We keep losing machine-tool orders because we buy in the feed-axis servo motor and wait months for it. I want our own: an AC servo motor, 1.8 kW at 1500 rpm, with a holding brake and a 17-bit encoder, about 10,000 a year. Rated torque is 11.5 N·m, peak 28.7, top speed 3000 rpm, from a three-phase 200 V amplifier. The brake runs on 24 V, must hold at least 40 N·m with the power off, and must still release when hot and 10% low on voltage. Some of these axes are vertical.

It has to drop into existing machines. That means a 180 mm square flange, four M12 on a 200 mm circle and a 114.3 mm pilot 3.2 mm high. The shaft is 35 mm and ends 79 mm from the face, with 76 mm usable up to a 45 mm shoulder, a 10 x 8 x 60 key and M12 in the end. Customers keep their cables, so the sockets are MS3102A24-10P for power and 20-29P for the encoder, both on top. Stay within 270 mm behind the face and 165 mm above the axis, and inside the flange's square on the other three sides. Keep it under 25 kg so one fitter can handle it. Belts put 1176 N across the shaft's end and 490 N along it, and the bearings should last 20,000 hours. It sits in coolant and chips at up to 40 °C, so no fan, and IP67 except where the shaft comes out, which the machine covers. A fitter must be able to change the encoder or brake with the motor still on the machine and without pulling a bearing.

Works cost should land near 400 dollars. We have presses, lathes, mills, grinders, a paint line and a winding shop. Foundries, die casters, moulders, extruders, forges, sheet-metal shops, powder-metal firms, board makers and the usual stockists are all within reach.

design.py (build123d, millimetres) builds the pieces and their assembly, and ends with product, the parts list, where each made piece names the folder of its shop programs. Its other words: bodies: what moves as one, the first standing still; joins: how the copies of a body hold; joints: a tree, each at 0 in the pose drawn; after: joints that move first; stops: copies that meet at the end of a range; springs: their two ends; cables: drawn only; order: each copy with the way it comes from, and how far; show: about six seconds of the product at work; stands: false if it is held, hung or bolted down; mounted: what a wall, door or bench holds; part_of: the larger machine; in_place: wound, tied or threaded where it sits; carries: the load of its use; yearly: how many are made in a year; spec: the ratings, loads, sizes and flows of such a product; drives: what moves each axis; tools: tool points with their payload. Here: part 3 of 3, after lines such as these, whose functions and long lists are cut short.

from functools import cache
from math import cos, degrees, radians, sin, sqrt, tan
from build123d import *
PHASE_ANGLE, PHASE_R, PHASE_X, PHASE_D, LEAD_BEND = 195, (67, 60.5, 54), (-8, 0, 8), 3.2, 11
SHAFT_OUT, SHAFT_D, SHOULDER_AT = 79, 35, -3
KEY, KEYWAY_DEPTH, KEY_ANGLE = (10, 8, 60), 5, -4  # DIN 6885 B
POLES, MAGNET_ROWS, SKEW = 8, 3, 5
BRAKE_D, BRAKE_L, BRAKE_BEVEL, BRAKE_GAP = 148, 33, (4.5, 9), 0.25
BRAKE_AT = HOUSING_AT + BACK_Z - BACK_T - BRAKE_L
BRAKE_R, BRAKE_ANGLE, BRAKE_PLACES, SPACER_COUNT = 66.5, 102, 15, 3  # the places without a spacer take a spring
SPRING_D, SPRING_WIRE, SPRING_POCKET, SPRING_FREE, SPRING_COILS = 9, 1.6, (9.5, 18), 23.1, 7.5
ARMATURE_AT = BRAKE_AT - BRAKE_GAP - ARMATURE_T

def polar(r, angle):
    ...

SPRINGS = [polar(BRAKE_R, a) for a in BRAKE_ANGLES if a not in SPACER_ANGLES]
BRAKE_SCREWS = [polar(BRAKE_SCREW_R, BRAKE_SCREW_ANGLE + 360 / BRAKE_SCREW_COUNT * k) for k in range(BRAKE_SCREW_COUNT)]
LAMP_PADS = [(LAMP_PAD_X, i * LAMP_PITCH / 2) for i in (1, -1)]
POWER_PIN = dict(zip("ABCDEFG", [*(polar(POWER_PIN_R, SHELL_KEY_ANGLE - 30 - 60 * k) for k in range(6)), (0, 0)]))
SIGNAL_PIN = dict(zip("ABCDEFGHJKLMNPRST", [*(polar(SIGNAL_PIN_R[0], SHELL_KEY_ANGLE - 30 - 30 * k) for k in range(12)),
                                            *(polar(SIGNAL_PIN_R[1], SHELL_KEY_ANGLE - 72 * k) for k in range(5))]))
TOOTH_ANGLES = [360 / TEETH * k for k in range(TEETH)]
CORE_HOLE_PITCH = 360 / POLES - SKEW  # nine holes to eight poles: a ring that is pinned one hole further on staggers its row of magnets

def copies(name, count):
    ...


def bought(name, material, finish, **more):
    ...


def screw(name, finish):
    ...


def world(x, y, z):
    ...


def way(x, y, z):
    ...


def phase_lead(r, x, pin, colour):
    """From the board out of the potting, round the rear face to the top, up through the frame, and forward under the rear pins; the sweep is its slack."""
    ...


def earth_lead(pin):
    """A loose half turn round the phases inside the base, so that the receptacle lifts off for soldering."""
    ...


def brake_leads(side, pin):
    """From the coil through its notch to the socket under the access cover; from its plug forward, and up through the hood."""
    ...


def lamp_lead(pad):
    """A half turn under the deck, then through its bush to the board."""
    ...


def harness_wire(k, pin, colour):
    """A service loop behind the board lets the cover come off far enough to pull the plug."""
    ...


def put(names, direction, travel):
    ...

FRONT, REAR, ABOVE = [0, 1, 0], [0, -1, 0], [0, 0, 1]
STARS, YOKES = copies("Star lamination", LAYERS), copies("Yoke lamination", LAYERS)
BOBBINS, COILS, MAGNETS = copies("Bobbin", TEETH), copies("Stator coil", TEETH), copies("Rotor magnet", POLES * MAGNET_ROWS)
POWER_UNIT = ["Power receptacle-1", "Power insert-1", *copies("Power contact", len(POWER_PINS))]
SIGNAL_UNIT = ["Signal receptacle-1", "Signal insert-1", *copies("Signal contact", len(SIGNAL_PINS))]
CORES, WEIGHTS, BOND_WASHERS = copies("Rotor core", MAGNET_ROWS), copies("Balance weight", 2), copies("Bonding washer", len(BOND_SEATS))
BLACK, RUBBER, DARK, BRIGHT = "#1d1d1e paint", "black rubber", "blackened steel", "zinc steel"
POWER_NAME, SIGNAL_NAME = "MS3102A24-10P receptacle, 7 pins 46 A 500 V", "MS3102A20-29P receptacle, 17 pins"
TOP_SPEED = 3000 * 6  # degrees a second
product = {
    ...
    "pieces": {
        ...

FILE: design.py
        "Power receptacle": bought(POWER_NAME, "aluminium", "#2b3032 paint", grams=38),
        "Power insert": bought(POWER_NAME, "bakelite", "black plastic", grams=14),
        "Power contact": bought(POWER_NAME, "brass", "silver", grams=3),
        "Signal receptacle": bought(SIGNAL_NAME, "aluminium", "#2a2a22 paint", grams=22),
        "Signal insert": bought(SIGNAL_NAME, "bakelite", "black plastic", grams=8),
        "Signal contact": bought(SIGNAL_NAME, "brass", "silver", grams=0.5),
        "Power gasket": bought("receptacle gasket MS52000, shell 24", "rubber NBR", RUBBER),
        "Signal gasket": bought("receptacle gasket MS52000, shell 20", "rubber NBR", RUBBER),
        "Earth lug": bought("crimp ring terminal M4, 2.5 mm2", "copper", "tin", grams=1),
        "Frame O-ring": {"bought": "ORING 159x1.5", "material": "rubber NBR"},
        "Adapter O-ring": {"bought": "ORING 77x2", "material": "rubber NBR"},
        "Bearing O-ring": {"bought": "ORING 52x2", "material": "rubber NBR"},
        "Spring washer": bought("spring washer DIN 7980 M10", "spring steel", DARK),
        "Seal washer": bought("bonded seal washer M6, 6.7x11x1, with nitrile lip", "steel", DARK),
        "Earth washer": bought("toothed lock washer DIN 6798 A 4.3", "spring steel", BRIGHT),
        "Bonding washer": bought("toothed lock washer DIN 6798 A 3.2", "spring steel", BRIGHT),
        "Dowel": {"bought": "ISO2338 4x10"},
        # each screw that has no lock washer carries a patch of thread-locking compound, which is not drawn
        "Front bolt": screw("ISO4762 M10x25", DARK),
        "Rear bolt": screw("ISO4762 M10x60", DARK),
        "Retainer screw": screw("ISO4762 M4x12", DARK),
        "Cover screw": screw("ISO4762 M4x20", DARK),
        "Brake screw": screw("ISO4762 M6x12", DARK),
        "Brake plate screw": screw("ISO10642 M6x25", DARK),
        "Encoder hub screw": screw("ISO4762 M4x16", DARK),
        "Board screw": screw("ISO7045 M2x6", BRIGHT),
        "Encoder body screw": screw("ISO7045 M3x5", BRIGHT),
        "Leaf screw": screw("ISO7045 M3x14", BRIGHT),
        "Adapter screw": screw("ISO7045 M3x10", BRIGHT),
        "Power screw": bought("pan head machine screw JIS B 1111 M3x40", "steel", BRIGHT, threads=[{"male": True, "d": 3, "pitch": 0.5, "from": [0, 0, 0], "to": [0, 0, -40]}]),
        "Foot screw": screw("ISO7045 M3x12", BRIGHT),
        "Access screw": screw("ISO7045 M3x8", BRIGHT),
        "Signal screw": screw("ISO7045 M3x8", BRIGHT),
        "Earth screw": screw("ISO7045 M4x8", BRIGHT),
    },
    "bodies": {
        "housing": ["Frame-1"],
        # the brake disc turns with the rotor, but floats along its hub and shares the brake's gap between its linings
        "rotor": ["Shaft-1", "Output key-1", *CORES, *MAGNETS, "Magnet wrap-1", *WEIGHTS, "Front bearing inner ring-1", "Front circlip-1", "Rear bearing inner ring-1", "Hub key-1",
                  "Brake hub-1", "Hub circlip-1", "Brake disc-1", *copies("Brake lining", 2), "Encoder hub-1", "Code disc-1", *copies("Encoder bearing inner ring", 2),
                  "Encoder circlip-1", "Encoder hub screw-1"],
        "armature": ["Brake armature-1"],
    },
    "joins": [
        *[[a, b, "glue"] for stack in (STARS, YOKES) for a, b in zip(stack, stack[1:])],  # bonding varnish, baked under pressure
        *[[yoke, "Frame-1", "press"] for yoke in YOKES],  # shrink fit
        *[[star, yoke, "press"] for star, yoke in zip(STARS, YOKES)],  # the yoke goes on warm, and the frame's grip tightens it further
        *[[coil, bobbin, "linked"] for coil, bobbin in zip(COILS, BOBBINS)],
        *[[coil, "Connection board-1", "solder"] for coil in COILS],
        *[["Potting-1", part, "glue"] for part in (*COILS, *BOBBINS, "Connection board-1", YOKES[0], YOKES[-1], STARS[0], STARS[-1])],  # cast round them
        *[[core, "Shaft-1", "press"] for core in CORES],  # shrunk on, with two pins of the fixture through their holes
        *[[magnet, CORES[k // POLES], "glue"] for k, magnet in enumerate(MAGNETS)],  # bonded between the ribs, flush with their ring, and magnetised afterwards
        *[[magnet, "Magnet wrap-1", "glue"] for magnet in MAGNETS],  # the wrap is wound wet and cured on them
        [WEIGHTS[0], CORES[0], "glue"], [WEIGHTS[1], CORES[-1], "glue"],
        *[[part, "Shaft-1", "press"] for part in ("Output key-1", "Hub key-1", "Front bearing inner ring-1", "Rear bearing inner ring-1")],  # P9 keyways, k5 seats
        ["Front circlip-1", "Shaft-1", "snap"], ["Hub circlip-1", "Shaft-1", "snap"], ["Encoder circlip-1", "Encoder hub-1", "snap"],
        *[[lining, "Brake disc-1", "glue"] for lining in copies("Brake lining", 2)],
        ["Brake coil-1", "Brake magnet-1", "glue"],
        *[[inner, "Encoder hub-1", "glue"] for inner in copies("Encoder bearing inner ring", 2)],  # retaining compound, cured under preload
        *[[outer, "Encoder body-1", "glue"] for outer in copies("Encoder bearing outer ring", 2)],
        ["Code disc-1", "Encoder hub-1", "glue"],  # centred on its own track to 0.005 under a microscope, within the spigot's play, before the glue is cured
        ["Encoder lamp-1", "Encoder body-1", "glue"], ["Lead bush-1", "Encoder body-1", "glue"],
        ["Harness socket-1", "Encoder board-1", "solder"], ["Surge protector-1", "Encoder board-1", "solder"],
        ["Harness plug-1", "Harness socket-1", "press"], ["Brake plug-1", "Brake socket-1", "press"],  # friction locks that a hand undoes
        ["Dowel-1", "Frame-1", "press"], ["Dowel-2", "Frame-1", "press"], ["Dowel-3", "Brake magnet-1", "press"],
        ["Nameplate-1", "Frame-1", "glue"],
    ],
    "joints": [
        {"name": "brake", "type": "slide", "on": "housing", "moves": "armature", "at": world(0, 0, ARMATURE_AT), "axis": REAR, "range": [0, BRAKE_GAP]},
        {"name": "shaft", "type": "hinge", "on": "housing", "moves": "rotor", "at": world(0, 0, 0), "axis": FRONT, "after": {"brake": BRAKE_GAP}},
    ],
    "stops": [
        {"joint": "brake", "at": 0, "between": ["Brake armature-1", "Brake lining-2"]},
        {"joint": "brake", "at": BRAKE_GAP, "between": ["Brake armature-1", "Brake magnet-1"]},
    ],
    "springs": [{"copy": name, "from": ["armature", world(*xy, BRAKE_AT - BRAKE_GAP)], "to": ["housing", world(*xy, BRAKE_AT + SPRING_POCKET[1])]}
                for name, xy in zip(copies("Brake spring", len(SPRINGS)), SPRINGS)],
    "drives": [
        {"joint": "shaft", "by": ["Stator coil-1", "Rotor magnet-1"], "rated": 11.5, "peak": 28.7, "speed": TOP_SPEED, "brake": True},
    ],
    "tools": [{"on": "Shaft-1", "at": world(0, 0, -SHAFT_OUT), "payload_kg": 120}],
    # Supplies, all from the amplifier's cabinet, which has the fuses, the overload protection, and the stop circuit that cuts the phases and drops the brake:
    #   motor   3 x 200 V AC, 16.7 A rated, 42 A peak: power pins A, B, C -> red, white and blue 2.5 mm2 leads -> connection board -> 12 coils in star
    #   earth   power pin D -> green 2.5 mm2 lead -> ring lug on the frame -> pads and toothed washers -> connector base and receptacle
    #   brake   24 V DC, 0.77 A, from the brake relay: power pins E, F -> two blue 0.5 mm2 leads -> plug under the access cover -> brake coil
    #   encoder 5 V DC, 0.15 A: signal pins H (5 V), G (0 V), C and D (RS-485), J (shield) -> harness -> encoder board -> two orange leads -> lamp
    "cables": [
        # glass braid sleeves the leads where they pass metal, and shrink tube covers each solder cup; neither is drawn
        *[phase_lead(r, x, POWER_PIN[pin], colour) for r, x, pin, colour in zip(PHASE_R, PHASE_X, "ABC", ("red", "white", "#2050b0"))],
        earth_lead(POWER_PIN["D"]),
        *brake_leads(1, POWER_PIN["E"]), *brake_leads(-1, POWER_PIN["F"]),
        *[harness_wire(k, SIGNAL_PIN[pin], colour) for k, (pin, colour) in enumerate(zip("JHGCD", ("grey", "red", "black", "#70b0e0", "white")))],
        *[lamp_lead(pad) for pad in LAMP_PADS],
    ],
    "order": [
        put("Frame-1", ABOVE, 10),
        {"group": "stator", "steps": [
            *[put(star, REAR, 10) for star in STARS],
            *[step for k, a in enumerate(TOOTH_ANGLES) for step in (
                {"group": f"pole {k + 1}", "steps": [put(BOBBINS[k], ABOVE, 10), {"put": [COILS[k]], "in_place": "wound"}]},
                put(f"@pole {k + 1}", way(*polar(1, a + 90), 0), 30))],
            {"group": "yoke", "steps": [put(yoke, REAR, 10) for yoke in YOKES]},
            put("@yoke", FRONT, 80),
            put("Connection board-1", REAR, 10),
            {"put": ["Potting-1"], "in_place": "poured"},
        ]},
        put("@stator", REAR, 120),  # into the frame at 180 C, whose bore is then 0.35 wider than the stack
        put("Dowel-1", FRONT, 15), put("Dowel-2", REAR, 15),
        # the brake is built, tested and screwed into its housing on the bench, and comes off with it for service
        {"group": "brake", "steps": [
            put("Brake magnet-1", FRONT, 10), put("Dowel-3", REAR, 15), put("Brake coil-1", FRONT, 30), put(copies("Brake spring", len(SPRINGS)), FRONT, 30),
            put(copies("Brake spacer", SPACER_COUNT), FRONT, 15), put("Brake armature-1", FRONT, 20),
            {"group": "disc", "steps": [put("Brake disc-1", FRONT, 10), put("Brake lining-1", FRONT, 10), put("Brake lining-2", REAR, 10)]},
            put("@disc", FRONT, 15), put("Brake plate-1", FRONT, 15), put(copies("Brake plate screw", SPACER_COUNT), FRONT, 35),
        ]},
        {"group": "rear", "steps": [
            put("Rear housing-1", REAR, 10), put("Wave spring-1", FRONT, 65), put("Bearing O-ring-1", FRONT, 60), put("Frame O-ring-2", FRONT, 10), put("@brake", FRONT, 60),
            put(copies("Seal washer", len(BRAKE_SCREWS)), REAR, 15), put(copies("Brake screw", len(BRAKE_SCREWS)), REAR, 25),
        ]},
        put("@rear", REAR, 30),
        put(copies("Spring washer", 8)[4:], REAR, 20), put(copies("Rear bolt", 4), REAR, 70),

        # the front bearing is pushed into the flange by its outer ring
        {"group": "flange", "steps": [put("Front flange-1", FRONT, 10), put("Frame O-ring-1", REAR, 10), put(["Front bearing inner ring-1", "Front bearing outer ring-1"], FRONT, 35)]},
        {"group": "rotor", "steps": [
            put("Shaft-1", REAR, 10), *[put(core, REAR, 180) for core in CORES],
            *[put(MAGNETS[row * POLES + k], way(*polar(1, KEY_ANGLE + CORE_HOLE_PITCH * (1 - row) + 360 / POLES * k), 0), 15) for row in range(MAGNET_ROWS) for k in range(POLES)],
            {"put": ["Magnet wrap-1"], "in_place": "wound"},
            put("Hub key-1", way(*polar(1, 90 + KEY_ANGLE), 0), 15), put("Brake hub-1", REAR, 95), put("Hub circlip-1", REAR, 75),
            put(WEIGHTS[0], FRONT, 15), put(WEIGHTS[1], REAR, 15),  # balanced in two planes
            # both bearings are pressed on cold, by a sleeve on the inner ring, while the shaft stands on a shoulder
            put(["Rear bearing inner ring-1", "Rear bearing outer ring-1"], REAR, 45), put("@flange", FRONT, 115),
            put("Front circlip-1", FRONT, 90), put("Bearing retainer-1", FRONT, 90), put(copies("Retainer screw", 4), FRONT, 25),
        ]},
        # The rotor is lowered by its flange, along a guide rod that comes up through the rear housing to the stub's thread.
        # The brake is lifted by 24 V on its leads, and the shaft is turned until the hub's lead-in finds the loose disc.
        put("@rotor", FRONT, 230),
        put(copies("Spring washer", 8)[:4], FRONT, 20), put(copies("Front bolt", 4), FRONT, 45),
        {"group": "adapter", "steps": [put("Encoder adapter-1", REAR, 10), put("Adapter O-ring-1", FRONT, 10)]},
        put("@adapter", REAR, 30), put(copies("Adapter screw", 2), REAR, 20),
        {"group": "encoder", "steps": [
            put("Encoder body-1", REAR, 10), put(["Encoder lamp-1", "Lead bush-1"], FRONT, 20),
            put(["Encoder bearing inner ring-1", "Encoder bearing outer ring-1"], FRONT, 15), put(["Encoder bearing inner ring-2", "Encoder bearing outer ring-2"], REAR, 15),
            {"group": "hub", "steps": [put("Encoder hub-1", REAR, 10), put("Code disc-1", REAR, 10)]},
            put("@hub", REAR, 30), put("Encoder circlip-1", FRONT, 10),
            {"group": "board", "steps": [put("Encoder board-1", REAR, 10), put("Harness socket-1", REAR, 10), put("Surge protector-1", REAR, 10)]},
            put("@board", REAR, 10), put(copies("Board screw", 3), REAR, 15),  # the read head is shifted onto the tracks by its signals, and then screwed down
            put("Encoder leaf-1", FRONT, 10), put(copies("Encoder body screw", 2), FRONT, 15),
        ]},
        # direct current holds the rotor on a pole while the hub is set to the edge of track U and clamped; the leaf's slots trim the rest
        put("@encoder", REAR, 30), put("Encoder hub screw-1", REAR, 30), put(copies("Leaf screw", 2), REAR, 40),
        # the harness is soldered to its receptacle on the bench, and its plug is passed through the cover's hole
        {"group": "cover", "steps": [put("Encoder cover-1", REAR, 10), put("Signal gasket-1", ABOVE, 10), put(SIGNAL_UNIT, ABOVE, 25), put(copies("Signal screw", 4), ABOVE, 35)]},
        put("Cover gasket-1", REAR, 40), put("Harness plug-1", ABOVE, 15), put("@cover", REAR, 45), put(copies("Cover screw", 4), REAR, 60),
        put("Earth washer-1", ABOVE, 10), put("Earth lug-1", ABOVE, 10), put("Earth screw-1", ABOVE, 15),
        put("Base gasket-1", ABOVE, 10), put("Connector base-1", ABOVE, 15), put(BOND_WASHERS[4:], ABOVE, 35), put(copies("Foot screw", 2), ABOVE, 45),
        # the base is slid over the leads, which are soldered and sleeved above it
        put("Power gasket-1", ABOVE, 10), put(POWER_UNIT, ABOVE, 25), put(BOND_WASHERS[:4], ABOVE, 25), put(copies("Power screw", 4), ABOVE, 65),
        put("Brake socket-1", ABOVE, 25), {"put": ["Brake plug-1"], "path": [[0, 4.5, 0], [0, 0, 25]]},
        put("Access gasket-1", ABOVE, 10), put("Access cover-1", ABOVE, 10), put(copies("Access screw", 4), ABOVE, 15),
        put("Output key-1", way(*polar(1, 90 + KEY_ANGLE), 0), 15), put("Nameplate-1", ABOVE, 10),
    ],
    "show": [
        {"move": {"brake": BRAKE_GAP}, "seconds": 0.4},
        {"move": {"shaft": 90}, "seconds": 0.8},
        {"move": {"shaft": 180}, "seconds": 0.8},
        {"move": {"shaft": 1080}, "seconds": 2, "steady": True},
        {"move": {"shaft": 0}, "seconds": 2},
        {"move": {"brake": 0}, "seconds": 0.4},
    ],
    "carries": [{"on": ["Shaft-1"], "newtons": 1176}],
    "stands": False, "mounted": ["Front flange-1"],
    "part_of": "machine tool feed axis",
    "spec": {
        "grams": 20600, "volts": 200, "watts": 1800, "ip": 67,  # with plugs mated, and not at the shaft, which has no oil seal
        "mates": [["Front flange-1", "PCD 200"], ["Shaft-1", "M12"]],
        "loads": [{"joint": "shaft", "newton_metres": 28.7}, {"on": "Shaft-1", "newtons": 490, "way": REAR, "at": world(0, 0, -SHAFT_OUT)}],
    },
}
